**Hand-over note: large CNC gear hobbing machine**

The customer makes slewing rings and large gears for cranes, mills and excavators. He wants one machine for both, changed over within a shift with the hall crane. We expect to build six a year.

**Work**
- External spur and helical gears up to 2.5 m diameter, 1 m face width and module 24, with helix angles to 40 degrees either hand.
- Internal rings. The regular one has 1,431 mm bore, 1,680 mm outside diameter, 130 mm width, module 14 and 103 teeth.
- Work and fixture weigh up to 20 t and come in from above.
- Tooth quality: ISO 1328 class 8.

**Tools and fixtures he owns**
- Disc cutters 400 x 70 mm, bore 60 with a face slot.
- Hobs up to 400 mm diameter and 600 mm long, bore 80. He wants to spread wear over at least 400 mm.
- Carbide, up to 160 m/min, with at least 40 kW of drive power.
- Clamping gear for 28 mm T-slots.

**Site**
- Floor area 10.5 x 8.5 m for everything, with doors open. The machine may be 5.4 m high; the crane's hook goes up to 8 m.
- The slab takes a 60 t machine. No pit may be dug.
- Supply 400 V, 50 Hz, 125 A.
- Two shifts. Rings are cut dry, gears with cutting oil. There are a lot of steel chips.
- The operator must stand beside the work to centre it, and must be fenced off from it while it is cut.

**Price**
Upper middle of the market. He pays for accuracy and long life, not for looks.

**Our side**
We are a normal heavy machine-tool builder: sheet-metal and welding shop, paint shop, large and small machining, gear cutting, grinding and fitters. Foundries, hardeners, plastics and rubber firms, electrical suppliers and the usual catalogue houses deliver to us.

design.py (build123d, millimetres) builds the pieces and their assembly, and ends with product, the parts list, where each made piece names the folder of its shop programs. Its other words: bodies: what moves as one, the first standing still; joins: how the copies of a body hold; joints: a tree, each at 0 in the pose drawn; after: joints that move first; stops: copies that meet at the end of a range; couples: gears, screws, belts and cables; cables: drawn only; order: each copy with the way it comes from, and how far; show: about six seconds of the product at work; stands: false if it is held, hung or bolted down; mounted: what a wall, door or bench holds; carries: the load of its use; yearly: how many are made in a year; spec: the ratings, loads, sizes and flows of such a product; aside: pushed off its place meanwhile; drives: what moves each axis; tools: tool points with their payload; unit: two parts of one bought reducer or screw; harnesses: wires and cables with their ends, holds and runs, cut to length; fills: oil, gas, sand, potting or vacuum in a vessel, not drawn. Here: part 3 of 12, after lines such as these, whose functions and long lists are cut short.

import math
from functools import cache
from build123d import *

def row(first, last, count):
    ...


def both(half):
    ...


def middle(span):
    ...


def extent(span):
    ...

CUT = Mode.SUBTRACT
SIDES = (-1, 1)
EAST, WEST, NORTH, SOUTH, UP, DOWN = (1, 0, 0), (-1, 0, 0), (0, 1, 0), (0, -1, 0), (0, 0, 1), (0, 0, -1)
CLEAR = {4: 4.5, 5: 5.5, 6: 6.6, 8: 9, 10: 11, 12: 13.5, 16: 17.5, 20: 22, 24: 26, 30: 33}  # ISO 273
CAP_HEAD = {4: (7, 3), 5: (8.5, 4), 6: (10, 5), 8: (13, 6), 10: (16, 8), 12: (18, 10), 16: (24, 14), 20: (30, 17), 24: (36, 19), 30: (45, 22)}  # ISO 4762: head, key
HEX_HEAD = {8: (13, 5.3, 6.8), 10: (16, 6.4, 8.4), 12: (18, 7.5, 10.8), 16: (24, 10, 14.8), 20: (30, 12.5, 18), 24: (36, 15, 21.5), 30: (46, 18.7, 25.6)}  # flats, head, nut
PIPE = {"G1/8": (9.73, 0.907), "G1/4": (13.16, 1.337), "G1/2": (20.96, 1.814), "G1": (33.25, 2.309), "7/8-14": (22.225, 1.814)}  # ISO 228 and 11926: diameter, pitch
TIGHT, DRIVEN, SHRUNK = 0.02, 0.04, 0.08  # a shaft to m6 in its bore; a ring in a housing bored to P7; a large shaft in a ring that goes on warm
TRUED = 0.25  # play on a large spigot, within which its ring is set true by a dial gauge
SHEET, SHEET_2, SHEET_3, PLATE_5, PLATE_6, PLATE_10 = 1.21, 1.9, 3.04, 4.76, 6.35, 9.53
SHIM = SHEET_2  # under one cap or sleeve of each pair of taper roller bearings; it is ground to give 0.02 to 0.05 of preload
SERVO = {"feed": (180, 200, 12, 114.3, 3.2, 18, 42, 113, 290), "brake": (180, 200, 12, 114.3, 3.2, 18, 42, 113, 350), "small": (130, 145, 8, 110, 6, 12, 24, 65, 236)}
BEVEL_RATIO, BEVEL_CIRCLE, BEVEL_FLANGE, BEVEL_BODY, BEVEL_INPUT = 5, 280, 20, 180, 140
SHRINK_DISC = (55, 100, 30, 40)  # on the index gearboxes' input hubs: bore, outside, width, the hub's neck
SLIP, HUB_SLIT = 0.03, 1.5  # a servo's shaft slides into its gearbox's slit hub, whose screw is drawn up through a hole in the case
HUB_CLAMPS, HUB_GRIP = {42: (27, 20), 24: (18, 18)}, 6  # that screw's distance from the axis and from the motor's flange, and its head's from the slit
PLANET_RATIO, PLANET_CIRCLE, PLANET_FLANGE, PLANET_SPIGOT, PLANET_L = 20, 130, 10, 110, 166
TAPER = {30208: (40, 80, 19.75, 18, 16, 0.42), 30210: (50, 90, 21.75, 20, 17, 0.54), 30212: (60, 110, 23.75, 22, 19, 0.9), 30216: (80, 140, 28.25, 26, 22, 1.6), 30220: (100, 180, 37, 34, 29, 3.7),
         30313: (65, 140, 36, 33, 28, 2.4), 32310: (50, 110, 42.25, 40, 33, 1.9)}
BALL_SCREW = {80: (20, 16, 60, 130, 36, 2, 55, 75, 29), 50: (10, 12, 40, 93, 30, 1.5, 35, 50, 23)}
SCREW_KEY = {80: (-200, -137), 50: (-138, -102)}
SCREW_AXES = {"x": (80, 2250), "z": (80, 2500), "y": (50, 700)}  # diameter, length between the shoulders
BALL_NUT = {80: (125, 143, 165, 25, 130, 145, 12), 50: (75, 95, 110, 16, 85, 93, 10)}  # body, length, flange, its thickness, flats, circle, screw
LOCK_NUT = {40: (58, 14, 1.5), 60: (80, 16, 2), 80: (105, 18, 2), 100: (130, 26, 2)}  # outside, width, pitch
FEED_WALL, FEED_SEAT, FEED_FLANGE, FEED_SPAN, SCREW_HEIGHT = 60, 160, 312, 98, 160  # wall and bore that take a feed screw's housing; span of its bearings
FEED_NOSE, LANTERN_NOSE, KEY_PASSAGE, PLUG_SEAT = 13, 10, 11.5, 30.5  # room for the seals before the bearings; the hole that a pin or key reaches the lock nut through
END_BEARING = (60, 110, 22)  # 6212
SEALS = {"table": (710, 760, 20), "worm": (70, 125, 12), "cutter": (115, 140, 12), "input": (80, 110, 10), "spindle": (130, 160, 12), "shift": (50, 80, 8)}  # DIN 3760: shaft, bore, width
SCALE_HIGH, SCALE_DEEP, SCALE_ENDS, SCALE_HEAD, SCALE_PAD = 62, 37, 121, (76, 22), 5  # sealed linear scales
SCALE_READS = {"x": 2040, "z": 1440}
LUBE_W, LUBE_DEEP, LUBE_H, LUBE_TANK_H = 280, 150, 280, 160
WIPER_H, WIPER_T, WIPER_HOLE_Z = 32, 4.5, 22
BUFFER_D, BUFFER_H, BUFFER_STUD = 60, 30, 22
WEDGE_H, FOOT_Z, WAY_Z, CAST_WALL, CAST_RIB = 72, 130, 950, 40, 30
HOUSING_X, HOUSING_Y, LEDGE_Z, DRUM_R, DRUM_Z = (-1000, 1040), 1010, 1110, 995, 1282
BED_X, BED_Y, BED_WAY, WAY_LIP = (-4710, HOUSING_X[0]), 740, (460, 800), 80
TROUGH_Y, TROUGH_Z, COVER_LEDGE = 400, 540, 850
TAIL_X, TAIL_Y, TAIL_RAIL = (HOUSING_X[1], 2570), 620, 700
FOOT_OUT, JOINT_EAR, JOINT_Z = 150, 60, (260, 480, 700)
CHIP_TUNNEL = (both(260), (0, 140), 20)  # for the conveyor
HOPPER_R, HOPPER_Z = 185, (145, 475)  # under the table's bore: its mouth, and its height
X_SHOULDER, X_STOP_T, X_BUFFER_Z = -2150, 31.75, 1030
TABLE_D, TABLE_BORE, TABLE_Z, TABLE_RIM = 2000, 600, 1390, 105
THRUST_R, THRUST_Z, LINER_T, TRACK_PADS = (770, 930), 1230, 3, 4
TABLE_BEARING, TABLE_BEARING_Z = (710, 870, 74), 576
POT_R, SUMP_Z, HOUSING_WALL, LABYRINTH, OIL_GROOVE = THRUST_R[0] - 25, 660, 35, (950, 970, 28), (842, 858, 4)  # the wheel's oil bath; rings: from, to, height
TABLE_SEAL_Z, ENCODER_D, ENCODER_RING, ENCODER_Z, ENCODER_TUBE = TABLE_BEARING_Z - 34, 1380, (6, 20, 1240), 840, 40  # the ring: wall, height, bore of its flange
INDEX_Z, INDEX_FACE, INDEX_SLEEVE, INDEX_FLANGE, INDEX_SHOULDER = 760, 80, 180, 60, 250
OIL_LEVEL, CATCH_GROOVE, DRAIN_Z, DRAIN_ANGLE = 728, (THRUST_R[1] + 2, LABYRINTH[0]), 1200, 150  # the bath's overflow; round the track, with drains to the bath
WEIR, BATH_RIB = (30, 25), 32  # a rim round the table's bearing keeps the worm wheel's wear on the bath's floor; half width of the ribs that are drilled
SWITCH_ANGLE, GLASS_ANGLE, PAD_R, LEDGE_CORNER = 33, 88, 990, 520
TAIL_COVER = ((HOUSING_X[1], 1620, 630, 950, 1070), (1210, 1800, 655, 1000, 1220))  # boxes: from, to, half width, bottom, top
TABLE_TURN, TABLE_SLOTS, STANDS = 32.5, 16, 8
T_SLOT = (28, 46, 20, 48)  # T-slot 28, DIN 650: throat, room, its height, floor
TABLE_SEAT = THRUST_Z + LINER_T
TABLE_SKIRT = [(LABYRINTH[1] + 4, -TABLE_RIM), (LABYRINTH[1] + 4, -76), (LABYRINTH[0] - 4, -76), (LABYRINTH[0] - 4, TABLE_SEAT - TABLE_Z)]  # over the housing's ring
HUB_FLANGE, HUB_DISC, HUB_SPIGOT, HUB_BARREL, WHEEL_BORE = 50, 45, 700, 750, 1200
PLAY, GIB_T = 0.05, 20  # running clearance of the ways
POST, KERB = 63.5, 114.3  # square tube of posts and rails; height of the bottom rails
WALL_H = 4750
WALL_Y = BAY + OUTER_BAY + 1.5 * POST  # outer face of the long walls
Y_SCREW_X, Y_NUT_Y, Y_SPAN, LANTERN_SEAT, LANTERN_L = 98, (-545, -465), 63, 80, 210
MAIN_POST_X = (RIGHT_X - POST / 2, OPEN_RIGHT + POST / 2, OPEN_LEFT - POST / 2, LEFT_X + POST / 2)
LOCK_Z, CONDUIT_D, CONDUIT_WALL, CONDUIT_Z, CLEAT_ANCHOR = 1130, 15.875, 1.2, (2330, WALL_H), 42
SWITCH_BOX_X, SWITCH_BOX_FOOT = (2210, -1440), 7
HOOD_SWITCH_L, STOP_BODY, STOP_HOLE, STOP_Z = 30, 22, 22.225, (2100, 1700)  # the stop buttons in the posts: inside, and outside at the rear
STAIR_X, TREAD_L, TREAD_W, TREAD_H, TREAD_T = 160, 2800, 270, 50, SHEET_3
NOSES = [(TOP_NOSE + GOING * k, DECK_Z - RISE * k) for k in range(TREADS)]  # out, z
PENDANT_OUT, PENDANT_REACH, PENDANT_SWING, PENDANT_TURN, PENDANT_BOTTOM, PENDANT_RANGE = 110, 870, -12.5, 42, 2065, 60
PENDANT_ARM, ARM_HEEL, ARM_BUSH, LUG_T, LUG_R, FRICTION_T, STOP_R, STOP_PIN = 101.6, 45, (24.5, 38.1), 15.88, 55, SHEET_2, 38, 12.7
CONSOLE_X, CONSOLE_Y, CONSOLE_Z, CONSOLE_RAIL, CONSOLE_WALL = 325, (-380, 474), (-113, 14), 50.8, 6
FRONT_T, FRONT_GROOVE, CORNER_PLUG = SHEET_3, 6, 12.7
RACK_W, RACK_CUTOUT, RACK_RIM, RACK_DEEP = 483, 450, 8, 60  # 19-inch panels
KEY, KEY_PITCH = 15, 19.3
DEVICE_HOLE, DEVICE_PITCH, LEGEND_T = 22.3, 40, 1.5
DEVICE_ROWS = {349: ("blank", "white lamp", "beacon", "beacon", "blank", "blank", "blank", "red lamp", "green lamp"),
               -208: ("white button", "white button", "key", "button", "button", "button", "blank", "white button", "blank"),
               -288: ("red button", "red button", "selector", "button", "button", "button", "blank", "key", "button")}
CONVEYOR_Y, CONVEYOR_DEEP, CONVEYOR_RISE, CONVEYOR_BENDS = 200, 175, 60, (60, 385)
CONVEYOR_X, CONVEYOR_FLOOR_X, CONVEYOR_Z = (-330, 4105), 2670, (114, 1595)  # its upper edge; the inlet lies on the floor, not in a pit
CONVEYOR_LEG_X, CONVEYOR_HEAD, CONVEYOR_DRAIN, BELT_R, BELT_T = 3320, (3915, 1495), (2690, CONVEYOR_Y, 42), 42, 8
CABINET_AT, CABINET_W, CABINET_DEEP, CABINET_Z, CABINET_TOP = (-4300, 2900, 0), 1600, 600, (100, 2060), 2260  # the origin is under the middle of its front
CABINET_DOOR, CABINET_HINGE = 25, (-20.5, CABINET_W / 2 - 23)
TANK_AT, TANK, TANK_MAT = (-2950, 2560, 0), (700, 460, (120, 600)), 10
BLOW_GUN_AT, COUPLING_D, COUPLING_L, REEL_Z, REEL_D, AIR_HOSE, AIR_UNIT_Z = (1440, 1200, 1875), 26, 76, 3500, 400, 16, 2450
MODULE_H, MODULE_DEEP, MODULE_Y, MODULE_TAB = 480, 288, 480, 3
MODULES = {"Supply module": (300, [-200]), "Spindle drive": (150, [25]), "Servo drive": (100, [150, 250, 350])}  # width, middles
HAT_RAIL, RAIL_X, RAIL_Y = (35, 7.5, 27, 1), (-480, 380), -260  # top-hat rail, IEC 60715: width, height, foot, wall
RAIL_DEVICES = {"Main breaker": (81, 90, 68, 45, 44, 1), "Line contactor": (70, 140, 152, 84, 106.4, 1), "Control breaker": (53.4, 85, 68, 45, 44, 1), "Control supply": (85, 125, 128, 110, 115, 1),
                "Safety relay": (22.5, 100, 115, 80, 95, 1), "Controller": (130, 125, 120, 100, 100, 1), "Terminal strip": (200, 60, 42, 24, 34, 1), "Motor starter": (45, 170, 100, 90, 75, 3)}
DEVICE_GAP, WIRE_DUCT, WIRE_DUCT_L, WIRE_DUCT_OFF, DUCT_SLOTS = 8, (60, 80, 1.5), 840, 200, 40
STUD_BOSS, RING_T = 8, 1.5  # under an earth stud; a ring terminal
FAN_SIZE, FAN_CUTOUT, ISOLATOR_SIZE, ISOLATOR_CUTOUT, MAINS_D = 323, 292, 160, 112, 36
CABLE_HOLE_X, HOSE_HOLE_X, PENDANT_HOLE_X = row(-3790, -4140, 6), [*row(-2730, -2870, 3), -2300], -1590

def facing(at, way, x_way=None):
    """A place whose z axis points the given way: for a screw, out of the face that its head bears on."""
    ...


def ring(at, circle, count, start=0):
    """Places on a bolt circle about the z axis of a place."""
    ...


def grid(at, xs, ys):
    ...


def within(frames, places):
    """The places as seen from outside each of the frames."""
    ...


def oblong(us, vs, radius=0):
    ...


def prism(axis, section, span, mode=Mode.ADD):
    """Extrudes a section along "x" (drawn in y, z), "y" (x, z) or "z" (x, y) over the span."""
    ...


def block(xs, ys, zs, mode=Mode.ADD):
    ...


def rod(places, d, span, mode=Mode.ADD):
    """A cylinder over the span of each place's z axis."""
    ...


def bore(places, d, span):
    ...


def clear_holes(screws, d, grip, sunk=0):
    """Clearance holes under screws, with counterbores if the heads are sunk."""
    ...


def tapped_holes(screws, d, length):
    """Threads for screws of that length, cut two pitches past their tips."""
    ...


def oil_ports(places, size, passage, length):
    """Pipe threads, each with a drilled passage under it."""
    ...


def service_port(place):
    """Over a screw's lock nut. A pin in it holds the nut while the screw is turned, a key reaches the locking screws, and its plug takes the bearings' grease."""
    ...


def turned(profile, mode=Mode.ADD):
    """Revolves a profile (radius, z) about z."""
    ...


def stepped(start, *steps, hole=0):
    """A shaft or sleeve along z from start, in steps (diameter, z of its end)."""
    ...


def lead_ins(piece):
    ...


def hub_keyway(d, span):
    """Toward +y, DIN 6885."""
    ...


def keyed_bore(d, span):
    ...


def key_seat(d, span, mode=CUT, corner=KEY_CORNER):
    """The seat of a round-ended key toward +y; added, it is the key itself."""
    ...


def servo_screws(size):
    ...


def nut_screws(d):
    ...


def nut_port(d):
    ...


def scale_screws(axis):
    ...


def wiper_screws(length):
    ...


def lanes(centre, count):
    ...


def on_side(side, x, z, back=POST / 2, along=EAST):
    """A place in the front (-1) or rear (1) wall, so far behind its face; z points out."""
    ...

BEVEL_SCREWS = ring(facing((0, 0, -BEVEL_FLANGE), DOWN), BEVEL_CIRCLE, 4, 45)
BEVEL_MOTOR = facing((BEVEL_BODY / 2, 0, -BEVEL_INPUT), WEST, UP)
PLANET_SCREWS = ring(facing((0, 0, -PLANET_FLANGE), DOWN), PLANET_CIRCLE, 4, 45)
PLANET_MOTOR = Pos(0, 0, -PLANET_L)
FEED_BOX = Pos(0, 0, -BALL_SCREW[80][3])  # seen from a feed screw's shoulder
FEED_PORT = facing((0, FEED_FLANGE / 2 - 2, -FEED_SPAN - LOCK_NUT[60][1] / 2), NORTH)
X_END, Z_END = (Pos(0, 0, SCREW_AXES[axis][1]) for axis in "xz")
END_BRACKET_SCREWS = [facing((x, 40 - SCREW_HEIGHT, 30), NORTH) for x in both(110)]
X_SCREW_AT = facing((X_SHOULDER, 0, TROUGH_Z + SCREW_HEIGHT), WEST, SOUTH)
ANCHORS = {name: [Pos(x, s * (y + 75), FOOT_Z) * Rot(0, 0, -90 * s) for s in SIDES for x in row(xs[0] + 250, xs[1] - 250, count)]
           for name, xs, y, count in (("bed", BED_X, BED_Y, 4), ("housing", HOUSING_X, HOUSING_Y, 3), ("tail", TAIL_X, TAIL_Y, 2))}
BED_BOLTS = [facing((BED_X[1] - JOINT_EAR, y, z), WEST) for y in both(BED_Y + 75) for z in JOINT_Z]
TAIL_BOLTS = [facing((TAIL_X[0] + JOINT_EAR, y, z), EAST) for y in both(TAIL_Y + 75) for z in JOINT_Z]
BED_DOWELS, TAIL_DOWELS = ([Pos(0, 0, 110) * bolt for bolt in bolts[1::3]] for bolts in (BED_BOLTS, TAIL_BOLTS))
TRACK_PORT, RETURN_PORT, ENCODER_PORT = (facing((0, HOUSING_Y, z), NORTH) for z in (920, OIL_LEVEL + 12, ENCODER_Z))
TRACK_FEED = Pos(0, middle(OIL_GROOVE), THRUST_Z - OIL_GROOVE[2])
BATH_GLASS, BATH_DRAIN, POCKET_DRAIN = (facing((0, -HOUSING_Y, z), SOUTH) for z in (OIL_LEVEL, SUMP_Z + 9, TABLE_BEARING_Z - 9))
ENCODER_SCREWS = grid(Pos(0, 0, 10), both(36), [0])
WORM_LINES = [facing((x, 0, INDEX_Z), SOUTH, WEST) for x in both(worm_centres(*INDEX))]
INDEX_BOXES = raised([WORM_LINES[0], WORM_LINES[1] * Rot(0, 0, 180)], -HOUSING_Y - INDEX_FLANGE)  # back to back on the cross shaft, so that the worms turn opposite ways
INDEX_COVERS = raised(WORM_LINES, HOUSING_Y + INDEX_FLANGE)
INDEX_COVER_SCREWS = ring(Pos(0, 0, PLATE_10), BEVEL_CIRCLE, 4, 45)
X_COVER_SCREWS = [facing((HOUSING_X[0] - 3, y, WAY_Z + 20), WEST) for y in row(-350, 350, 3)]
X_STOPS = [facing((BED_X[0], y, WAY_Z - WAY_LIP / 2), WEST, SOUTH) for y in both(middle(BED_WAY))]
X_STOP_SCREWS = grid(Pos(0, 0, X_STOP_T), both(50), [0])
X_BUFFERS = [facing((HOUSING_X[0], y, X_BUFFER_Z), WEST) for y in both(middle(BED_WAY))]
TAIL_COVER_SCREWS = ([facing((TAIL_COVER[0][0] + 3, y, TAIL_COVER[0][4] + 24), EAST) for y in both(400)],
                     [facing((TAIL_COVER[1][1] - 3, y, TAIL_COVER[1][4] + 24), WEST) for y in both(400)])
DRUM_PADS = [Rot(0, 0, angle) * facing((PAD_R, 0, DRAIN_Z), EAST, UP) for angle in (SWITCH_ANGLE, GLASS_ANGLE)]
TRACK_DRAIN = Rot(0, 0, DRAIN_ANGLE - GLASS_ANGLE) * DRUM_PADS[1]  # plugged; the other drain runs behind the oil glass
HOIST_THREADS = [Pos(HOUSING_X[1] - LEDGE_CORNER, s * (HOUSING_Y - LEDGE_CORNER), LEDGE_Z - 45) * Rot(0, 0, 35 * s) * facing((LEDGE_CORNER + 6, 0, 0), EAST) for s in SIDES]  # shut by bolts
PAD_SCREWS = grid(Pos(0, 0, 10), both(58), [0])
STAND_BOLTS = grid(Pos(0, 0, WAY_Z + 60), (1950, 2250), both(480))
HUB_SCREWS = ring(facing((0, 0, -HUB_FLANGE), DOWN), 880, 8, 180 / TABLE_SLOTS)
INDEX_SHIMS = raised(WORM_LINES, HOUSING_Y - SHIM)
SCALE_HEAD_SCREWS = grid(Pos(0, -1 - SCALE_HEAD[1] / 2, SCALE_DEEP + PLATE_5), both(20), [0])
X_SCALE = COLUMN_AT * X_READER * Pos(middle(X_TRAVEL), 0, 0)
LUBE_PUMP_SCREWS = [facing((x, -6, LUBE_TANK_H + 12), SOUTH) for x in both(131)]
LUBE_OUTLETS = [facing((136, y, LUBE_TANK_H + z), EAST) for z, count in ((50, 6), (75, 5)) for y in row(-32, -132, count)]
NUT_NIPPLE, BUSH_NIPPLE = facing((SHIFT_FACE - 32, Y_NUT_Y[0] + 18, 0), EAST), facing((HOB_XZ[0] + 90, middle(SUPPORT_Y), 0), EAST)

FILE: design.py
POST_STOPS = [facing((MAIN_POST_X[1], s * (WALL_Y - POST), STOP_Z[0]), (0, -s, 0), DOWN) for s in SIDES] + [on_side(1, MAIN_POST_X[1], STOP_Z[1], 0, DOWN)]
SWITCH_BOXES = [Pos(x, POST / 2 - WALL_Y, WALL_H) for x in SWITCH_BOX_X]
SWITCH_BOX_SCREWS = grid(Pos(0, 0, SWITCH_BOX_FOOT), both(38), [0])
CONDUIT_AT = Pos(MAIN_POST_X[1] + 20, -WALL_Y - PLATE_5 - CONDUIT_D / 2, 0)

TREADS_AT = [Pos(STAIR_X, s * (WALL_Y + out - TREAD_W / 2), z) for out, z in NOSES for s in SIDES]

PENDANT_HINGE = Pos(MAIN_POST_X[2], -WALL_Y - PENDANT_OUT, PENDANT_BOTTOM - LUG_T - FRICTION_T - PENDANT_ARM / 2)
PENDANT_ARM_AT = PENDANT_HINGE * Rot(0, 0, PENDANT_SWING)
PENDANT_PIVOTS = [PENDANT_ARM_AT, PENDANT_ARM_AT * Pos(PENDANT_REACH, 0, 0) * Rot(0, 0, 180)]
PENDANT_FOOT = Pos(PENDANT_PIVOTS[1].position) * Pos(0, 0, PENDANT_ARM / 2 + FRICTION_T) * Rot(0, 0, PENDANT_TURN)
PENDANT_FOOT_SCREWS = [facing((95 * s, 24 * s, 8.5), DOWN) for s in SIDES]
PIVOT_NUT = PENDANT_PIVOTS[1] * facing((0, 0, -PENDANT_ARM / 2 - FRICTION_T), DOWN)
CONSOLE_AT = PENDANT_FOOT * facing((0, middle(CONSOLE_Z), LUG_T - CONSOLE_Y[0]), SOUTH)
CONSOLE_CORNERS = [Pos(x, y, 0) * Rot(0, 0, 90 * k) for k, (x, y, _) in enumerate(oblong(both(CONSOLE_X), CONSOLE_Y))]  # a rail runs from each along its x
CORNER_SCREWS = [facing((16, 22, 3), WEST), facing((22, 16, CONSOLE_Z[0] + 11), SOUTH)]
BACK_SCREW = facing((CONSOLE_RAIL - 10, CONSOLE_RAIL - 10, CONSOLE_Z[0] - FRONT_T), DOWN)
STOP_BUTTON = Pos(-181, -58, RACK_RIM)
HANDWHEEL_AT = facing((-CONSOLE_X, 120, middle(CONSOLE_Z) + 15), WEST, UP)
HANDWHEEL_STOP = facing((0, 124, 32), NORTH)
HANDWHEEL_SCREWS = [facing((0, y, -CONSOLE_WALL), DOWN) for y in both(70)]


def devices(*kinds, z=0):
    return [Pos(DEVICE_PITCH * (k - len(kinds_in_row) // 2), y, z) for y, kinds_in_row in DEVICE_ROWS.items() for k, kind in enumerate(kinds_in_row) if kind in kinds or not kinds]


def rack_screws(ys):
    return [facing((x, y, -FRONT_T), DOWN) for x in both(RACK_W / 2 - 9) for y in (ys[0] + 38, ys[1] - 38)]


def key_block(x, y, columns, rows, down=KEY_PITCH):
    return [Pos(x + KEY_PITCH * i, y - down * j, 0) for i in range(columns) for j in range(rows)]


SIDE_KEYS, FOOT_KEYS = key_block(61, 245, 1, 8), grid(Pos(), row(-173, 17, 8), [67])
OPERATOR_KEYS = (key_block(99, 265, 6, 4) + key_block(99, 188, 3, 1) + grid(Pos(), row(99, 195.5, 3), [284]) + key_block(161, 181, 3, 4) + key_block(97, 162, 3, 3) + key_block(97, 97, 2, 1)
                 + key_block(97, 78, 5, 1) + key_block(200, 78, 1, 1) + key_block(97, 52, 3, 2) + SIDE_KEYS + FOOT_KEYS + grid(Pos(), (-193, 37), (67, 48)))
MACHINE_KEYS = [key for x in row(-120, 16, 3) for key in key_block(x, -37, 3, 5, 22)] + key_block(-139, -125, 1, 1) + key_block(94, -125, 2, 1) + key_block(161, -125, 2, 1)

CONVEYOR_SHAFT = facing((CONVEYOR_HEAD[0], 0, CONVEYOR_HEAD[1]), NORTH)
CONVEYOR_SLOPE = Pos(CONVEYOR_FLOOR_X, 0, 0) * Rot(0, -CONVEYOR_RISE, 0)
CONVEYOR_ANCHORS = grid(Pos(), [CONVEYOR_LEG_X], both(CONVEYOR_Y + 58))
CABINET_ANCHORS = [Pos(x, s * (CABINET_W / 2 - 65), 0) for s, x in zip(SIDES, (68, CABINET_DEEP - 68))]
CABINET_DOORS = [Pos(CABINET_AT) * facing((CABINET_HINGE[0], s * CABINET_HINGE[1], middle(CABINET_Z)), (0, 0, -s)) for s in SIDES]
PUMP_AT, VALVES_AT, ACCUMULATOR_AT = (Pos(x, y, TANK[2][1]) for x, y in ((-130, -60), (200, -70), (265, 165)))
VALVE_PORTS = [VALVES_AT * facing((x, -170, z), SOUTH) for x, z in ((32, 95), (32, 55), (0, 75), (-32, 55))]  # both balance cylinders, clamps, table track
TANK_RETURN = facing((HOSE_HOLE_X[2] - TANK_AT[0], -TANK[1] / 2 - 30, TANK[2][0] + 40), SOUTH)
MOUNTING_PLATE = facing((CABINET_DEEP - 40, 0, middle(CABINET_Z)), WEST, SOUTH)
MOUNTING_SCREWS = grid(Pos(0, 0, SHEET_3), both(CABINET_W / 2 - 230), both(extent(CABINET_Z) / 2 - 110))
SWITCH_PANEL = Pos(CABINET_AT) * MOUNTING_PLATE * Pos(0, 0, SHEET_3)
MODULE_SCREWS = grid(Pos(0, 0, MODULE_TAB), [0], both(MODULE_H / 2 + 14))
MODULES_AT = {name: grid(Pos(), middles, [MODULE_Y]) for name, (_, middles) in MODULES.items()}
ALL_MODULE_SCREWS = [screw for places in MODULES_AT.values() for screw in within(places, MODULE_SCREWS)]
RAIL_AT, RAIL_SCREWS = Pos(middle(RAIL_X), RAIL_Y, 0), grid(Pos(0, 0, HAT_RAIL[3]), both(250), [0])
WIRE_DUCTS = [*[Pos(RAIL_X[0] + WIRE_DUCT_L / 2, RAIL_Y + y, 0) for y in both(WIRE_DUCT_OFF)],
              Pos(RAIL_X[0] - WIRE_DUCT[0] / 2, RAIL_Y - WIRE_DUCT_OFF + (WIRE_DUCT_L - DUCT_SLOTS) / 2, 0) * Rot(0, 0, 90)]
WIRE_DUCT_SCREWS = grid(Pos(0, 0, WIRE_DUCT[2]), both(250), [0])
PANEL_LANES, PANEL_TIE_Y = lanes(355, 7)[::-1], -720
FAN_AT, FILTER_AT, ISOLATOR_AT = (facing((CABINET_DEEP / 2 - 20, CABINET_W / 2, z), NORTH) for z in (420, 1850, 1500))
MAINS_GLAND = Pos(ISOLATOR_AT.position.X, CABINET_W / 2 - 60, CABINET_TOP)
CABLE_SLEEVES = [facing((x - CABINET_AT[0], -CABINET_W / 2, KERB / 2), SOUTH) for x in CABLE_HOLE_X]
PLINTH_GLANDS = [(facing((555, -CABINET_W / 2, 25), SOUTH), 10), (facing((CABINET_DEEP, -210, 45), EAST), 20)]  # the enclosure's earth wire; the power unit's cables
ISOLATOR_SCREWS = grid(Pos(0, 0, 8), both(ISOLATOR_SIZE / 2 - 11), [0])
REEL_AT, REEL_SCREWS = facing((MAIN_POST_X[1], WALL_Y - POST, REEL_Z), SOUTH), grid(Pos(0, 0, 6), [0], both(REEL_D / 2 + 30))
AIR_UNIT_AT, AIR_UNIT_SCREWS = REEL_AT * Pos(0, AIR_UNIT_Z - REEL_Z, 0), grid(Pos(0, 0, 6), [0], (-150, 110))
EARTH_STUDS = [facing((CABINET_DEEP - 40, y, CABINET_Z[0] + 45), WEST) for y in row(-30, 110, 3)]  # on the earth bar
WALL_STUDS = [facing((110, s * (CABINET_W / 2 - 2), middle(CABINET_Z)), (0, -s, 0)) * Pos(0, 0, STUD_BOSS) for s in SIDES]
DOOR_STUD = facing((2 + STUD_BOSS - CABINET_DOOR / 2, 110, 0), EAST)
BED_EARTH, KERB_EARTH = facing((CABLE_HOLE_X[0] + 200, BED_Y, 470), NORTH), on_side(1, CABLE_HOLE_X[0] + 290, KERB / 2, 0)


def on_rail(name):
    """The places of a device, after those to its left."""
    order = [other for other, sizes in RAIL_DEVICES.items() for _ in range(sizes[-1])]
    return [SWITCH_PANEL * Pos(RAIL_X[0] + sum(RAIL_DEVICES[left][0] + DEVICE_GAP for left in order[:k + 1]) - RAIL_DEVICES[name][0] / 2, RAIL_Y, HAT_RAIL[1])
            for k, other in enumerate(order) if other == name]


# ---- Fasteners
@cache
def make_cap_screw(d, length):
    head, key = CAP_HEAD[d]
    with BuildPart() as screw:
        stepped(-length, (d, 0), (head, d))
        with BuildSketch(Plane.XY.offset(d)):
            RegularPolygon(key / 2, 6, major_radius=False)
        extrude(amount=-0.55 * d, mode=CUT)
    return screw.part


@cache
def make_hex_bolt(d, length):
    with BuildPart() as bolt:
        with BuildSketch():
            RegularPolygon(HEX_HEAD[d][0] / 2, 6, major_radius=False)
        extrude(amount=HEX_HEAD[d][1])
        rod(Pos(), d, (0, -length))
    return bolt.part


@cache
def make_sunk_screw(d, length):
    with BuildPart() as screw:
        turned([(0, 0), (1.12 * d, 0), (d / 2, -0.62 * d), (d / 2, -length), (0, -length)])
        with BuildSketch():
            RegularPolygon(0.31 * d, 6, major_radius=False)
        extrude(amount=-0.4 * d, mode=CUT)
    return screw.part


@cache
def make_nut(d):
    with BuildPart() as nut:
        with BuildSketch():
            RegularPolygon(HEX_HEAD[d][0] / 2, 6, major_radius=False)
            Circle(d / 2, mode=CUT)
        extrude(amount=HEX_HEAD[d][2])
    return nut.part


def make_stud(d, length):
    with BuildPart() as stud:
        rod(Pos(), d, (0, -length))
    return stud.part


@cache
def make_eye_bolt(d):
    collar, eye, shank = {16: (35, 63, 27), 24: (50, 90, 36), 30: (65, 108, 45)}[d]  # DIN 580
    with BuildPart() as bolt:
        stepped(-shank, (d, 0), (collar, d / 2))
        with Locations(facing((0, 0, eye / 2 + 2), SOUTH)):
            Torus(0.39 * eye, 0.11 * eye)
    return bolt.part


@cache
def make_floor_anchor():
    with BuildPart() as anchor:  # drawn from the floor up
        stepped(0, (12, PLATE_10), (24, PLATE_10 + 2.5), (12, 30))
        add(Pos(0, 0, PLATE_10 + 2.5) * make_nut(12))
    return anchor.part


def make_foundation_bolt():
    with BuildPart() as bolt:  # drawn from the floor up
        stepped(-FOOT_Z, (24, 0), (44, 4), (24, 40))
        add(Pos(0, 0, 4) * make_nut(24))
    return bolt.part


def make_dowel(d, length):
    with BuildPart() as dowel:
        rod(Pos(), d, (0, length))
        chamfer(dowel.edges().filter_by(GeomType.CIRCLE), d / 10)
    return dowel.part


def make_key(d, span):
    with BuildPart() as key:
        key_seat(d, span, Mode.ADD)
    return key.part

# ---- Bought drive parts
@cache
def make_servo_case(size):
    square, _, screw, spigot, high, flange, shaft, _, length = SERVO[size]
    with BuildPart() as case:
        block(both(square / 2), both(square / 2), (27 - length, 0))
        chamfer(case.edges().filter_by(Axis.Z), 0.31 * square)
        prism("z", oblong(both(square / 2), both(square / 2), 0.1 * square), (-flange, 0))
        block(both(45), both(45), (-length, 27 - length))  # encoder
        rod(Pos(), spigot, (0, high))
        clear_holes(servo_screws(size), screw, flange)
        with Locations((0, square / 2, -0.55 * length), (0, square / 2, 40.5 - length)):
            Box(0.3 * square, 0.3 * square, 18)  # plug bases
        bore(Pos(), shaft + 0.2, (high, -0.8 * length))
    return case.part


@cache
def make_servo_shaft(size):
    d, out, length = SERVO[size][6:]
    with BuildPart() as shaft:
        rod(Pos(), d, (-0.75 * length, out))
        key_seat(d, (0.28 * out, 0.88 * out), Mode.ADD)
    return shaft.part


def hub_screw(d):
    out, along = HUB_CLAMPS[d]
    return facing((-HUB_GRIP, -out, along), WEST)


def clamping_hub(d, length):
    """A keyed sliding bore whose mouth is slit, with an M6 screw across the slit."""
    bore(Pos(), d + SLIP, (0, length))
    hub_keyway(d, (0, length))
    block(both(HUB_SLIT / 2), (0, -2 * d), (0, 2 * HUB_CLAMPS[d][1]), CUT)
    bore(hub_screw(d), CAP_HEAD[6][0] + 1, (0, d))
    bore(hub_screw(d), CLEAR[6], (0, -HUB_GRIP))
    bore(hub_screw(d), 6, (0, -2 * d))


def make_bevel_case():
    with BuildPart() as case:
        prism("z", oblong(both(120), both(120), 20), (-BEVEL_FLANGE, 0))
        prism("z", oblong(both(BEVEL_BODY / 2), both(BEVEL_BODY / 2), 6), (-BEVEL_INPUT - 95, 0))
        clear_holes(BEVEL_SCREWS, 16, BEVEL_FLANGE)
        bore(Pos(), 80.2, (0, -106))
        bore(BEVEL_MOTOR, 70.2, (0, BEVEL_BODY))
        bore(BEVEL_MOTOR, SERVO["feed"][3], (0, 5))
        bore(BEVEL_MOTOR * hub_screw(42), 11, (0, BEVEL_BODY))
        tapped_holes(within(BEVEL_MOTOR, servo_screws("feed")), 12, 45)
    return case.part


def make_bevel_output():
    with BuildPart() as hub:
        rod(Pos(), 80, (-1, -104.8))
        keyed_bore(55, (0, -78))
    return hub.part


@cache
def make_bevel_input():
    with BuildPart() as hub:
        rod(Pos(), 70, (6, BEVEL_BODY))
        clamping_hub(42, BEVEL_BODY)
    return hub.part


def make_clamping_input():
    """The index gearboxes' input hub: keyed and clamped on the motor's shaft, and with a shrink disc that grips the cross shaft at any angle."""
    neck, outside, wide, long = SHRINK_DISC
    end = BEVEL_BODY + long
    with BuildPart() as hub:
        stepped(6, (70, BEVEL_BODY), (neck, end - wide), (outside, end), hole=42 - TIGHT)  # as the disc squeezes it
        clamping_hub(42, SERVO["feed"][7] + 2)
        turned(oblong((neck / 2 + 5, outside), (end - wide / 2 - 2, end - wide / 2 + 2)), CUT)
        with Locations(*ring(Pos(0, 0, end), 80, 8)):
            stepped(-wide, (6, 0), (CAP_HEAD[6][0], 6))
    return hub.part


@cache
def make_planetary_case():
    with BuildPart() as case:
        block(both(57.5), both(57.5), (-PLANET_FLANGE, 0))
        block(both(65), both(65), (-PLANET_L, 26 - PLANET_L))
        chamfer(case.edges().filter_by(Axis.Z), 5.75)
        stepped(-PLANET_L, (112, 0), (PLANET_SPIGOT, 12))
        clear_holes(PLANET_SCREWS, 8, PLANET_FLANGE)
        bore(PLANET_MOTOR, SERVO["small"][3], (0, 7))
        bore(PLANET_MOTOR, 42.6, (0, 69))
        bore(PLANET_MOTOR, 56, (0, 29))
        bore(PLANET_MOTOR * hub_screw(24), 11, (0, PLANET_CIRCLE))
        tapped_holes(within(PLANET_MOTOR, servo_screws("small")), 8, 25)
        bore(Pos(), 32.2, (12, -98))
    return case.part


@cache
def make_planetary_shaft():
    with BuildPart() as shaft:
        rod(Pos(), 32 + TIGHT, (-97, 65))
        key_seat(32, (20, 60), Mode.ADD)
    return shaft.part


@cache
def make_planetary_hub():
    with BuildPart() as hub:
        stepped(8, (54, 28), (42.4, 68.8))
        clamping_hub(24, 66)
    return hub.part


def raceway(number, z):
    d, outside, _, _, wide, _ = TAPER[number]
    return outside / 2 - 0.05 * (outside - d) - (wide - z) * math.tan(math.radians(15))


@cache
def make_bearing_cup(number):
    _, outside, _, _, wide, _ = TAPER[number]
    with BuildPart() as cup:
        turned([(raceway(number, 0), 0), (outside / 2, 0, 1.5), (outside / 2, wide), (raceway(number, wide), wide)])
    return cup.part


@cache
def make_bearing_cone(number):
    d, outside, high, wide, cup, _ = TAPER[number]
    rib = d / 2 + 0.22 * (outside - d)
    with BuildPart() as cone:  # the rollers as one band
        turned([(d / 2, high - wide), (raceway(number, high - wide) - 0.02, high - wide), (raceway(number, cup) - 0.02, cup), (rib, cup + 1), (rib, high), (d / 2, high, 1.5)])
    return cone.part


@cache
def make_bearing_outer(d, outside, wide):
    race, lip = outside / 2 - 0.1 * (outside - d), outside / 2 - 0.16 * (outside - d)
    with BuildPart() as outer:
        turned([(lip, 0), (outside / 2, 0), (outside / 2, wide), (lip, wide), (lip, 0.8 * wide), (race, 0.8 * wide), (race, 0.2 * wide), (lip, 0.2 * wide)])
    return outer.part


@cache
def make_bearing_inner(d, outside, wide):
    race, lip, low, high = outside / 2 - 0.1 * (outside - d) - 0.02, d / 2 + 0.16 * (outside - d), 0.2 * wide + 0.05, 0.8 * wide - 0.05
    with BuildPart() as inner:  # balls or rollers as one band
        turned([(lip, 0), (d / 2, 0), (d / 2, wide), (lip, wide), (lip, high), (race, high), (race, low), (lip, low)])
    return inner.part


@cache
def make_ball_screw(axis):
    d, length = SCREW_AXES[axis]
    _, _, journal, seat, _, _, drive, out, far = BALL_SCREW[d]
    with BuildPart() as screw:
        stepped(-seat - out, (drive + TIGHT, -seat), (journal, 0), (d, length), (journal + TIGHT, length + far))
        key_seat(drive, SCREW_KEY[d])
    return screw.part


@cache
def make_ball_nut(d):
    body, length, flange, thick, flats, _, screw = BALL_NUT[d]
    with BuildPart() as nut:
        stepped(-thick, (flange, 0), (body, length - thick), hole=d)
        block(both(flange), both(flats / 2), both(length), Mode.INTERSECT)
        clear_holes(nut_screws(d), screw, thick)
        if d == 80:
            oil_ports([nut_port(d)], "G1/8", 4, flats / 2)
        else:
            bore(facing((0, 0, NUT_NIPPLE.position.Y - Y_NUT_Y[0]), NORTH), 4, (0, body))  # greased through its seat
    return nut.part


@cache
def make_lock_nut(d):
    outside, wide, _ = LOCK_NUT[d]
    with BuildPart() as nut:
        stepped(0, (outside, wide), hole=d)
        with PolarLocations(outside / 2, 4):
            Box(6, 7, 2 * wide, mode=CUT)
    return nut.part


def make_end_bearing_inner():
    with BuildPart() as inner:
        stepped(0, (76, END_BEARING[2]), hole=END_BEARING[0])
    return inner.part


def make_end_bearing_outer():
    _, outside, wide = END_BEARING
    with BuildPart() as outer:
        stepped(0, (outside, wide), hole=76.1)
        bore([Pos(), Pos(0, 0, wide)], 98, both(0.3))  # shields
    return outer.part


# ---- Seals, oil fittings, scales and wipers
@cache
def make_shaft_seal(name):
    """The air side lies on z = 0."""
    r, outside, wide = SEALS[name][0] / 2, SEALS[name][1] / 2, SEALS[name][2]
    with BuildPart() as seal:
        turned([(r + 1, 0), (outside, 0), (outside, wide), (outside - 3, wide), (outside - 3, 3), (r + 4, 3), (r + 4, wide - 1), (r, wide - 1), (r, wide - 3), (r + 1, wide - 5)])
    return seal.part


def screw_in(size, deep, flats, high, *steps, hole=0):
    """A fitting with a pipe thread under its hexagon, and turned steps above."""
    with BuildPart() as fitting:
        with BuildSketch():
            RegularPolygon(flats / 2, 6, major_radius=False)
        extrude(amount=high)
        stepped(-deep, (PIPE[size][0], high), *steps)
        if hole:
            bore(Pos(), hole, both(100))
    return fitting.part


@cache
def make_metering_unit():
    return screw_in("G1/8", 8, 14, 14, (11, 34), hole=3)


def make_feed_coupling():
    return screw_in("G1/2", 14, 27, 12, (24, 32), hole=5.5)


def make_strainer_coupling(size, deep, flats, high, hole):
    top = high + 22
    with BuildPart() as coupling:
        add(screw_in(size, deep, flats, high, (flats - 3, top), hole=hole))
        with GridLocations(0.3 * hole, 0, 3, 1):
            block(both(0.5), both(hole / 2 + 2), (top - 3, top))
    return coupling.part


def make_breather():
    return screw_in("G1/2", 9, 27, 8, (14, 16), (36, 36))


def make_grease_nipple():
    return screw_in("G1/8", 6, 11, 5, (4.5, 9), (6.5, 13), hole=2)


def make_grease_plug():
    return screw_in("G1/2", 12, 24, 7, (4.5, 11), (6.5, 15), hole=2)


def make_drain_plug():
    return screw_in("G1/2", 12, 27, 8)


def make_scale_housing(axis):
    with BuildPart() as housing:
        prism("x", [(0, 0), (SCALE_HIGH, 0), (SCALE_HIGH, SCALE_DEEP, 3), (0, SCALE_DEEP, 3)], both((SCALE_READS[axis] + SCALE_ENDS) / 2))
        clear_holes(scale_screws(axis), 6, SCALE_DEEP)
    return housing.part


@cache
def make_scale_head():
    with BuildPart() as head:
        block(both(SCALE_HEAD[0] / 2), (-1, -1 - SCALE_HEAD[1]), (2, SCALE_DEEP))
        tapped_holes(SCALE_HEAD_SCREWS, 6, 16)
    return head.part


def make_wiper(length):
    with BuildPart() as wiper:
        prism("x", [(0, WIPER_T - 1), (8, 0), (WIPER_H, 0), (WIPER_H, WIPER_T), (0, WIPER_T)], both(length / 2))
        clear_holes(wiper_screws(length), 6, WIPER_T)
        with Locations(*wiper_screws(length)):
            CounterSinkHole(CLEAR[6] / 2, 1.12 * 6, counter_sink_angle=90)
    return wiper.part


def make_lube_pump():
    lid = LUBE_TANK_H + 10
    with BuildPart() as pump:
        prism("z", oblong(both(LUBE_W / 2 - 22), (4 - LUBE_DEEP, -6), 12), (0, LUBE_TANK_H))
        block(both(LUBE_W / 2 - 18), (-LUBE_DEEP, 0), (LUBE_TANK_H, lid))
        block(both(LUBE_W / 2), (-6, 0), (LUBE_TANK_H, LUBE_TANK_H + 24))  # lugs
        block((-49, 105), (8 - LUBE_DEEP, -8), (lid, LUBE_H))  # motor and timer
        rod(Pos(-0.29 * LUBE_W, -LUBE_DEEP / 2, lid), 0.16 * LUBE_W, (0, 22))  # filler
        block((105, 122), (8 - LUBE_DEEP, -22), (lid + 20, lid + 80))  # distributor
        rod(LUBE_OUTLETS, 12, (0, -14))
        bore(LUBE_PUMP_SCREWS, 7, (0, -6))
    return pump.part


# ---- Bearing housings of the feed screws
@cache
def make_feed_bearing_housing():
    _, outside, wide, *_ = TAPER[30212]
    with BuildPart() as housing:
        stepped(FEED_BOX.position.Z, (FEED_FLANGE, -FEED_WALL), (FEED_SEAT - PLAY, FEED_NOSE), hole=96)
        bore(Pos(), outside - TIGHT, (FEED_NOSE, -wide))
        bore(Pos(), outside - TIGHT, (wide - FEED_SPAN, FEED_BOX.position.Z))
        lead_ins(housing)
        clear_holes(within(FEED_BOX, BEVEL_SCREWS), 16, 90)
        service_port(FEED_PORT)
    return housing.part


@cache
def make_screw_end_bracket():
    foot = 40 - SCREW_HEIGHT
    with BuildPart() as bracket:
        prism("z", [(-140, -SCREW_HEIGHT), (140, -SCREW_HEIGHT), (140, foot), (80, foot, 10), (80, 80, 60), (-80, 80, 60), (-80, foot, 10), (-140, foot)], (0, 60))
        bore(Pos(), END_BEARING[1] - TIGHT, (0, 60))
        clear_holes(END_BRACKET_SCREWS, 16, 40)
    return bracket.part


# ---- Beds
def bed_feet(xs, half, anchors):
    """The foot flanges with their anchor holes."""
    for s in SIDES:
        block(xs, (s * (half - 2 * CAST_WALL), s * (half + FOOT_OUT)), (WEDGE_H, FOOT_Z))
    bore(anchors, 28, (0, -FOOT_Z))


def joint_ears(xs, half, bolts, dowels):
    for s in SIDES:
        block(xs, (s * half, s * (half + FOOT_OUT)), (FOOT_Z, JOINT_Z[-1] + 80))
    clear_holes(bolts, 30, JOINT_EAR)
    bore(dowels, 20, (0, -JOINT_EAR))


def make_column_bed():
    cells = row(BED_X[0] + CAST_WALL - CAST_RIB / 2, BED_X[1] - CAST_WALL + CAST_RIB / 2, 7)
    half, inner, roof = (cells[1] - cells[0] - CAST_RIB) / 2, BED_Y - CAST_WALL, WAY_Z - WAY_LIP
    side = [(inner, 0), (inner, roof, 20), (BED_WAY[0] + CAST_WALL, roof, 20), (TROUGH_Y + CAST_WALL, COVER_LEDGE - 60, 20), (TROUGH_Y + CAST_WALL, TROUGH_Z - CAST_WALL, 40)]
    with BuildPart() as bed:
        block(BED_X, both(BED_Y), (WEDGE_H, WAY_Z))
        block(BED_X, both(BED_WAY[1]), (roof, WAY_Z))
        prism("x", oblong(both(TROUGH_Y), (TROUGH_Z, 2 * WAY_Z), 20), BED_X, CUT)
        block(BED_X, both(BED_WAY[0]), (COVER_LEDGE, WAY_Z), CUT)
        with Locations(*[((a + b) / 2, 0, 0) for a, b in zip(cells, cells[1:])]):
            prism("x", side + [(-y, *rest) for y, *rest in side[::-1]], both(half), CUT)  # cells between the ribs
            prism("y", oblong(both(150), (220, 420), 80), both(BED_Y), CUT)  # core and sling holes
        block((X_SHOULDER, X_SHOULDER + FEED_WALL), both(TROUGH_Y), (TROUGH_Z - 10, COVER_LEDGE - 10))
        with Locations(X_SCREW_AT * FEED_BOX * BEVEL_MOTOR):
            prism("z", oblong(both(125), both(125), 30), (0, -BED_Y), CUT)  # the servo comes out sideways
        prism("z", oblong((cells[-2] + 100, cells[-1] - 200), (120, 320), 60), (TROUGH_Z - 2 * CAST_WALL, TROUGH_Z), CUT)  # for its cables
        bed_feet(BED_X, BED_Y, ANCHORS["bed"])
        joint_ears((BED_X[1] - JOINT_EAR, BED_X[1]), BED_Y, BED_BOLTS, BED_DOWELS)
        with Locations(X_SCALE):
            block(both((SCALE_READS["x"] + SCALE_ENDS) / 2 + 10), (0, SCALE_HIGH), (0, -SCALE_PAD))
        tapped_holes(within(X_SCALE, scale_screws("x")), 6, 50)
        bore(X_SCREW_AT, FEED_SEAT, (0, -FEED_WALL))
        tapped_holes(within(X_SCREW_AT * FEED_BOX, BEVEL_SCREWS), 16, 120)
        tapped_holes(within(X_SCREW_AT * X_END, END_BRACKET_SCREWS), 16, 65)
        tapped_holes(within(X_STOPS, X_STOP_SCREWS), 20, 70)
        tapped_holes([BED_EARTH], 8, 16)
    return bed.part


def make_tail_bed():
    cells = row(TAIL_X[0] + CAST_WALL - CAST_RIB / 2, TAIL_X[1] - CAST_WALL + CAST_RIB / 2, 4)
    with BuildPart() as bed:
        block(TAIL_X, both(TAIL_Y), (WEDGE_H, WAY_Z))
        block(TAIL_X, both(TAIL_RAIL), (WAY_Z - 45, WAY_Z))  # the cover's rollers run on these ledges
        prism("x", oblong(both(300), (WAY_Z - 30, 2 * WAY_Z), 20), TAIL_X, CUT)
        with Locations(*[((a + b) / 2, 0, 0) for a, b in zip(cells, cells[1:])]):
            prism("x", oblong(both(TAIL_Y - CAST_RIB), (0, WAY_Z - 60), 20), both((cells[1] - cells[0] - CAST_RIB) / 2), CUT)
            prism("y", oblong(both(130), (250, 600), 100), both(TAIL_Y), CUT)
        prism("x", oblong(both(350), (250, 700), 120), TAIL_X, CUT)
        prism("x", oblong(*CHIP_TUNNEL), TAIL_X, CUT)
        bed_feet(TAIL_X, TAIL_Y, ANCHORS["tail"])
        joint_ears((TAIL_X[0], TAIL_X[0] + JOINT_EAR), TAIL_Y, TAIL_BOLTS, TAIL_DOWELS)
        tapped_holes(STAND_BOLTS, 30, 110)
    return bed.part


TRACK_FACE = [(DRUM_R, DRUM_Z), (LABYRINTH[1], DRUM_Z), (LABYRINTH[1], DRUM_Z + LABYRINTH[2]), (LABYRINTH[0], DRUM_Z + LABYRINTH[2]), (LABYRINTH[0], THRUST_Z), (POT_R, THRUST_Z)]
TRACK_CATCH = oblong(CATCH_GROOVE, (DRAIN_Z, THRUST_Z))
BEARING_SEAT = [(r, z) for r, zs in (((TABLE_BEARING[1] - DRIVEN) / 2, (SUMP_Z + WEIR[1], TABLE_BEARING_Z)), (TABLE_BEARING[1] / 2 - 20, (TABLE_BEARING_Z, TABLE_BEARING_Z - 12)),
                                     (SEALS["table"][1] / 2, (TABLE_BEARING_Z - 12, TABLE_SEAL_Z)), (TABLE_BEARING[0] / 2 + 7, (TABLE_SEAL_Z, TABLE_SEAL_Z - 22))) for z in zs]
TRACK_GROOVE = oblong(OIL_GROOVE[:2], (THRUST_Z - OIL_GROOVE[2], THRUST_Z))


def make_table_housing():
    def plan(inset, tail):
        (left, right), y = HOUSING_X, HOUSING_Y - inset
        return [(left + inset, -y, 80 - inset), (right - inset, -y, tail - inset), (right - inset, y, tail - inset), (left + inset, y, 80 - inset)]

    wall, pot, sump, seat = HOUSING_WALL, POT_R, SUMP_Z, TABLE_BEARING[1] / 2
    with BuildPart() as housing:
        prism("z", plan(0, 80), (WEDGE_H, WAY_Z))
        prism("z", plan(0, LEDGE_CORNER), (WAY_Z, LEDGE_Z))
        prism("z", plan(wall, 80), (0, WAY_Z - wall), CUT)
        prism("z", plan(wall, LEDGE_CORNER), (0, LEDGE_Z - wall), CUT)
        bore(Pos(), 2 * (DRUM_R - wall), (0, LEDGE_Z))
        turned([(DRUM_R, LEDGE_Z - wall), *TRACK_FACE, (pot, sump, 20), (seat + WEIR[0], sump, 10), (seat + WEIR[0], sump + WEIR[1]),
                *BEARING_SEAT, (seat - 20, TABLE_SEAL_Z - 60), (seat - 20, WEDGE_H), (seat + 15, WEDGE_H), (seat + 15, 480), (seat + 55, 540),
                (seat + 55, sump - wall), (pot + wall, sump - wall, 40), (pot + wall, THRUST_Z - 55, 20), (DRUM_R - wall, THRUST_Z - 55, 20), (DRUM_R - wall, LEDGE_Z - wall)])
        for start, reach, top in ((0, 985, 985), (45, 1383, 1105)):
            with PolarLocations(0, 4, start):  # ribs
                prism("y", [(seat, WEDGE_H), (reach, WEDGE_H), (reach, 480), (top, sump), (top, WAY_Z - 10), (DRUM_R - 20, WAY_Z - 10), (DRUM_R - 20, THRUST_Z - 30), (pot + 20, THRUST_Z - 30),
                            (pot + 20, sump - 15), (seat + 30, sump - 15), (seat + 30, 540), (seat, 540)], both(CAST_RIB / 2))
        block((980, HOUSING_X[1]), both(CAST_RIB / 2), (WEDGE_H, WAY_Z - 10))
        rod(WORM_LINES, INDEX_SLEEVE + 60, both(HOUSING_Y))
        for s in SIDES:
            rod(WORM_LINES, FEED_FLANGE + 10, (s * (HOUSING_Y - 55), s * HOUSING_Y))
        block(both(BATH_RIB), (pot + 10, HOUSING_Y - 10), (sump - 18, WAY_Z + 2))  # the rear rib carries the oil passages
        prism("x", [(10 - HOUSING_Y, TABLE_SEAL_Z - 6), (-seat - 20, TABLE_SEAL_Z - 6), (-seat - 20, sump - 15), (-pot - 10, sump - 15), (-pot - 10, INDEX_Z + 10), (10 - HOUSING_Y, INDEX_Z + 10)], both(BATH_RIB))  # the front one the drains
        rod(TRACK_FEED, 56, (-30, WAY_Z - THRUST_Z))
        bore(Pos(), 2 * pot - 2, (sump + 22, THRUST_Z))
        turned(TRACK_GROOVE, CUT)
        turned(TRACK_CATCH, CUT)
        turned([(seat - 20, HOPPER_Z[1]), (HOPPER_R, HOPPER_Z[0]), (HOPPER_R + CAST_RIB, HOPPER_Z[0]), (seat - 20 + CAST_RIB, HOPPER_Z[1])])  # leads chips from the bore into the conveyor
        oil_ports([TRACK_PORT], "G1/2", 16.5, HOUSING_Y - middle(OIL_GROOVE) + 15)
        bore(TRACK_FEED, 13, (0, TRACK_PORT.position.Z - TRACK_FEED.position.Z))
        oil_ports([RETURN_PORT], "G1", 25, HOUSING_Y - pot + 22)
        oil_ports([BATH_GLASS], "G1", 25, HOUSING_Y - pot + 22)
        oil_ports([BATH_DRAIN], "G1/2", 16.5, HOUSING_Y - pot + 30)
        oil_ports([POCKET_DRAIN], "G1/2", 13, HOUSING_Y - SEALS["table"][1] / 2 + 5)
        bore(ENCODER_PORT, ENCODER_TUBE, (0, pot - HOUSING_Y - 5))
        tapped_holes(within(ENCODER_PORT, ENCODER_SCREWS), 8, 25)
        bore(BED_DOWELS + TAIL_DOWELS, 20, (-JOINT_EAR, -JOINT_EAR - wall))
        bore(WORM_LINES, INDEX_SLEEVE, both(HOUSING_Y))
        bore(INDEX_SHIMS, FEED_FLANGE + 4, (0, SHIM))
        with Locations((-330, 0, 0), (330, 0, 0)):
            for s in SIDES:
                prism("y", oblong(both(170), (230, 520), 100), (s * (HOUSING_Y - wall), s * HOUSING_Y), CUT)  # core and sling holes
        prism("x", oblong(*CHIP_TUNNEL), (0, HOUSING_X[1]), CUT)
        bed_feet((HOUSING_X[0] + 80, HOUSING_X[1] - 80), HOUSING_Y, ANCHORS["housing"])
        with Locations(*DRUM_PADS, TRACK_DRAIN):
            block((-80, 90), both(110), (0, 10), CUT)
        oil_ports([TRACK_DRAIN], "G1/2", 16.5, PAD_R - pot + 5)
        bore(DRUM_PADS[1], 16.5, (0, pot - PAD_R - 5))
        rod(BED_BOLTS + TAIL_BOLTS, 80, (-JOINT_EAR - 5, -JOINT_EAR - 75))
        rod(HOIST_THREADS, 70, (-70, 0))
        tapped_holes(HOIST_THREADS, 30, 40)
        tapped_holes(BED_BOLTS + TAIL_BOLTS, 30, 110)
        tapped_holes(within(INDEX_BOXES, BEVEL_SCREWS), 16, 120)
        tapped_holes(within(INDEX_COVERS, INDEX_COVER_SCREWS), 16, 100)
        tapped_holes(X_COVER_SCREWS + TAIL_COVER_SCREWS[0], 8, 16)
        tapped_holes(X_BUFFERS, 10, BUFFER_STUD)
        tapped_holes(within(DRUM_PADS, PAD_SCREWS), 8, 25)
    return housing.part


def make_levelling_wedge():
    with BuildPart() as wedge:
        prism("z", oblong(both(125), both(80), 6), (0, WEDGE_H))
        bore(Pos(), 28, (0, WEDGE_H))
        with BuildSketch(Plane.YZ.offset(-125)):
            with Locations((0, WEDGE_H / 2)):
                RegularPolygon(15, 6, major_radius=False)
        extrude(amount=-18)
    return wedge.part


def make_tail_cover(k):
    start, end, half, bottom, top = TAIL_COVER[k]
    _, _, inner_half, _, inner_top = TAIL_COVER[0]
    with BuildPart() as box:
        prism("x", [(-half, bottom), (half, bottom), (half, top, 10), (-half, top, 10)], (start, end))
        prism("x", [(3 - half, bottom), (half - 3, bottom), (half - 3, top - 3, 7), (3 - half, top - 3, 7)], (start + 3, end), CUT)
        if k:
            block((start, end), both(inner_half + 0.3), (bottom, inner_top), CUT)  # wiper
        block((end - 3, end) if k else (start, start + 3), both(450), (top - 3, top + 38))
        clear_holes(TAIL_COVER_SCREWS[k], 8, 3)
        for s in SIDES:
            with Locations(facing((start + 110, s * (half - 35), top + 22), SOUTH)):
                Torus(28, 7)  # lifting eye
            rod(facing((start + 200 if k else start + 125, s * half, top - 45 if k else bottom + 35), (0, s, 0)), 70, (-1, 22))  # roller
    return box.part


def make_reference_switch():
    with BuildPart() as switch:
        prism("z", oblong(both(72), both(32), 5), (0, 10))
        prism("z", oblong(both(46), both(32), 5), (0, 62))
        block((46, 125), both(22), (22, 58))  # its head reads a cam on the table's rim
        bore(PAD_SCREWS, 16, (0, 60))
        clear_holes(PAD_SCREWS, 8, 10)
    return switch.part


def make_oil_glass():
    with BuildPart() as glass:
        prism("z", oblong(both(78), both(40), 36), (0, 10))
        prism("z", oblong(both(45), both(22), 20), (0, 16))
        clear_holes(PAD_SCREWS, 8, 10)
    return glass.part


# ---- Table and its drive
def t_section(top):
    throat, room, high, floor = T_SLOT
    half = [(throat / 2, top), (throat / 2, top - floor + high), (room / 2, top - floor + high), (room / 2, top - floor)]
    return half + [(-y, z) for y, z in half[::-1]]


def t_slot(xs, top):
    prism("x", t_section(top), xs, CUT)


def make_table():
    seat, r = TABLE_SEAT - TABLE_Z, TABLE_D / 2
    with BuildPart() as table:
        turned([(TABLE_BORE / 2, 0), (r - 3, 0), (r, -3), (r, -TABLE_RIM), *TABLE_SKIRT, (740, seat), (740, -85, 20), (520, -85, 20), (520, seat),
                (HUB_SPIGOT / 2, seat), (HUB_SPIGOT / 2, seat + 21), (TABLE_BORE / 2, seat + 21)])
        with PolarLocations(0, TABLE_SLOTS):
            block((510, 750), both(CAST_RIB / 2), (seat + 10, -80))  # ribs
            t_slot((TABLE_BORE / 2 - 5, r), 0)
        tapped_holes(within(Pos(0, 0, seat), HUB_SCREWS), 24, 90)
    return table.part


def make_track_liner():
    with BuildPart() as liner:
        stepped(0, (2 * THRUST_R[1], LINER_T), hole=2 * THRUST_R[0])
        prism("z", [(1, 0), *[(2 * THRUST_R[1], s * (2 * THRUST_R[1] - 1) * math.tan(math.pi / TRACK_PADS)) for s in SIDES]], (0, LINER_T), Mode.INTERSECT)  # oil runs between the pads
        with PolarLocations(middle(THRUST_R), 3, -30, 90):
            prism("z", oblong(both(extent(THRUST_R) / 2 - 25), both(12), 12), (0, LINER_T), CUT)  # oil pockets
    return liner.part


def hub_faces():
    """The hub's turned faces: from the bearing's shoulder through the bore to the flange, and round the disc to the wheel's pilot."""
    disc, bearing, hole = INDEX_Z + INDEX_FACE / 2 - TABLE_SEAT, TABLE_BEARING_Z - TABLE_SEAT, TABLE_BORE / 2
    journal, rim, spigot, pilot = (TABLE_BEARING[0] + SHRUNK) / 2, (ENCODER_D - TRUED) / 2, (HUB_SPIGOT - TRUED) / 2, (WHEEL_BORE - TRUED) / 2
    return ([(HUB_BARREL / 2, bearing + TABLE_BEARING[2]), (journal, bearing + TABLE_BEARING[2]), (journal, bearing - 50), (journal - 3, bearing - 60), (hole, bearing - 60),
             (hole, 20), (spigot - 2, 20), (spigot, 16), (spigot, 0), (500, 0), (500, -HUB_FLANGE)],
            [(rim, disc + HUB_DISC), (rim, disc), (pilot, disc), (pilot, disc - 46), (pilot - 2, disc - 50)])
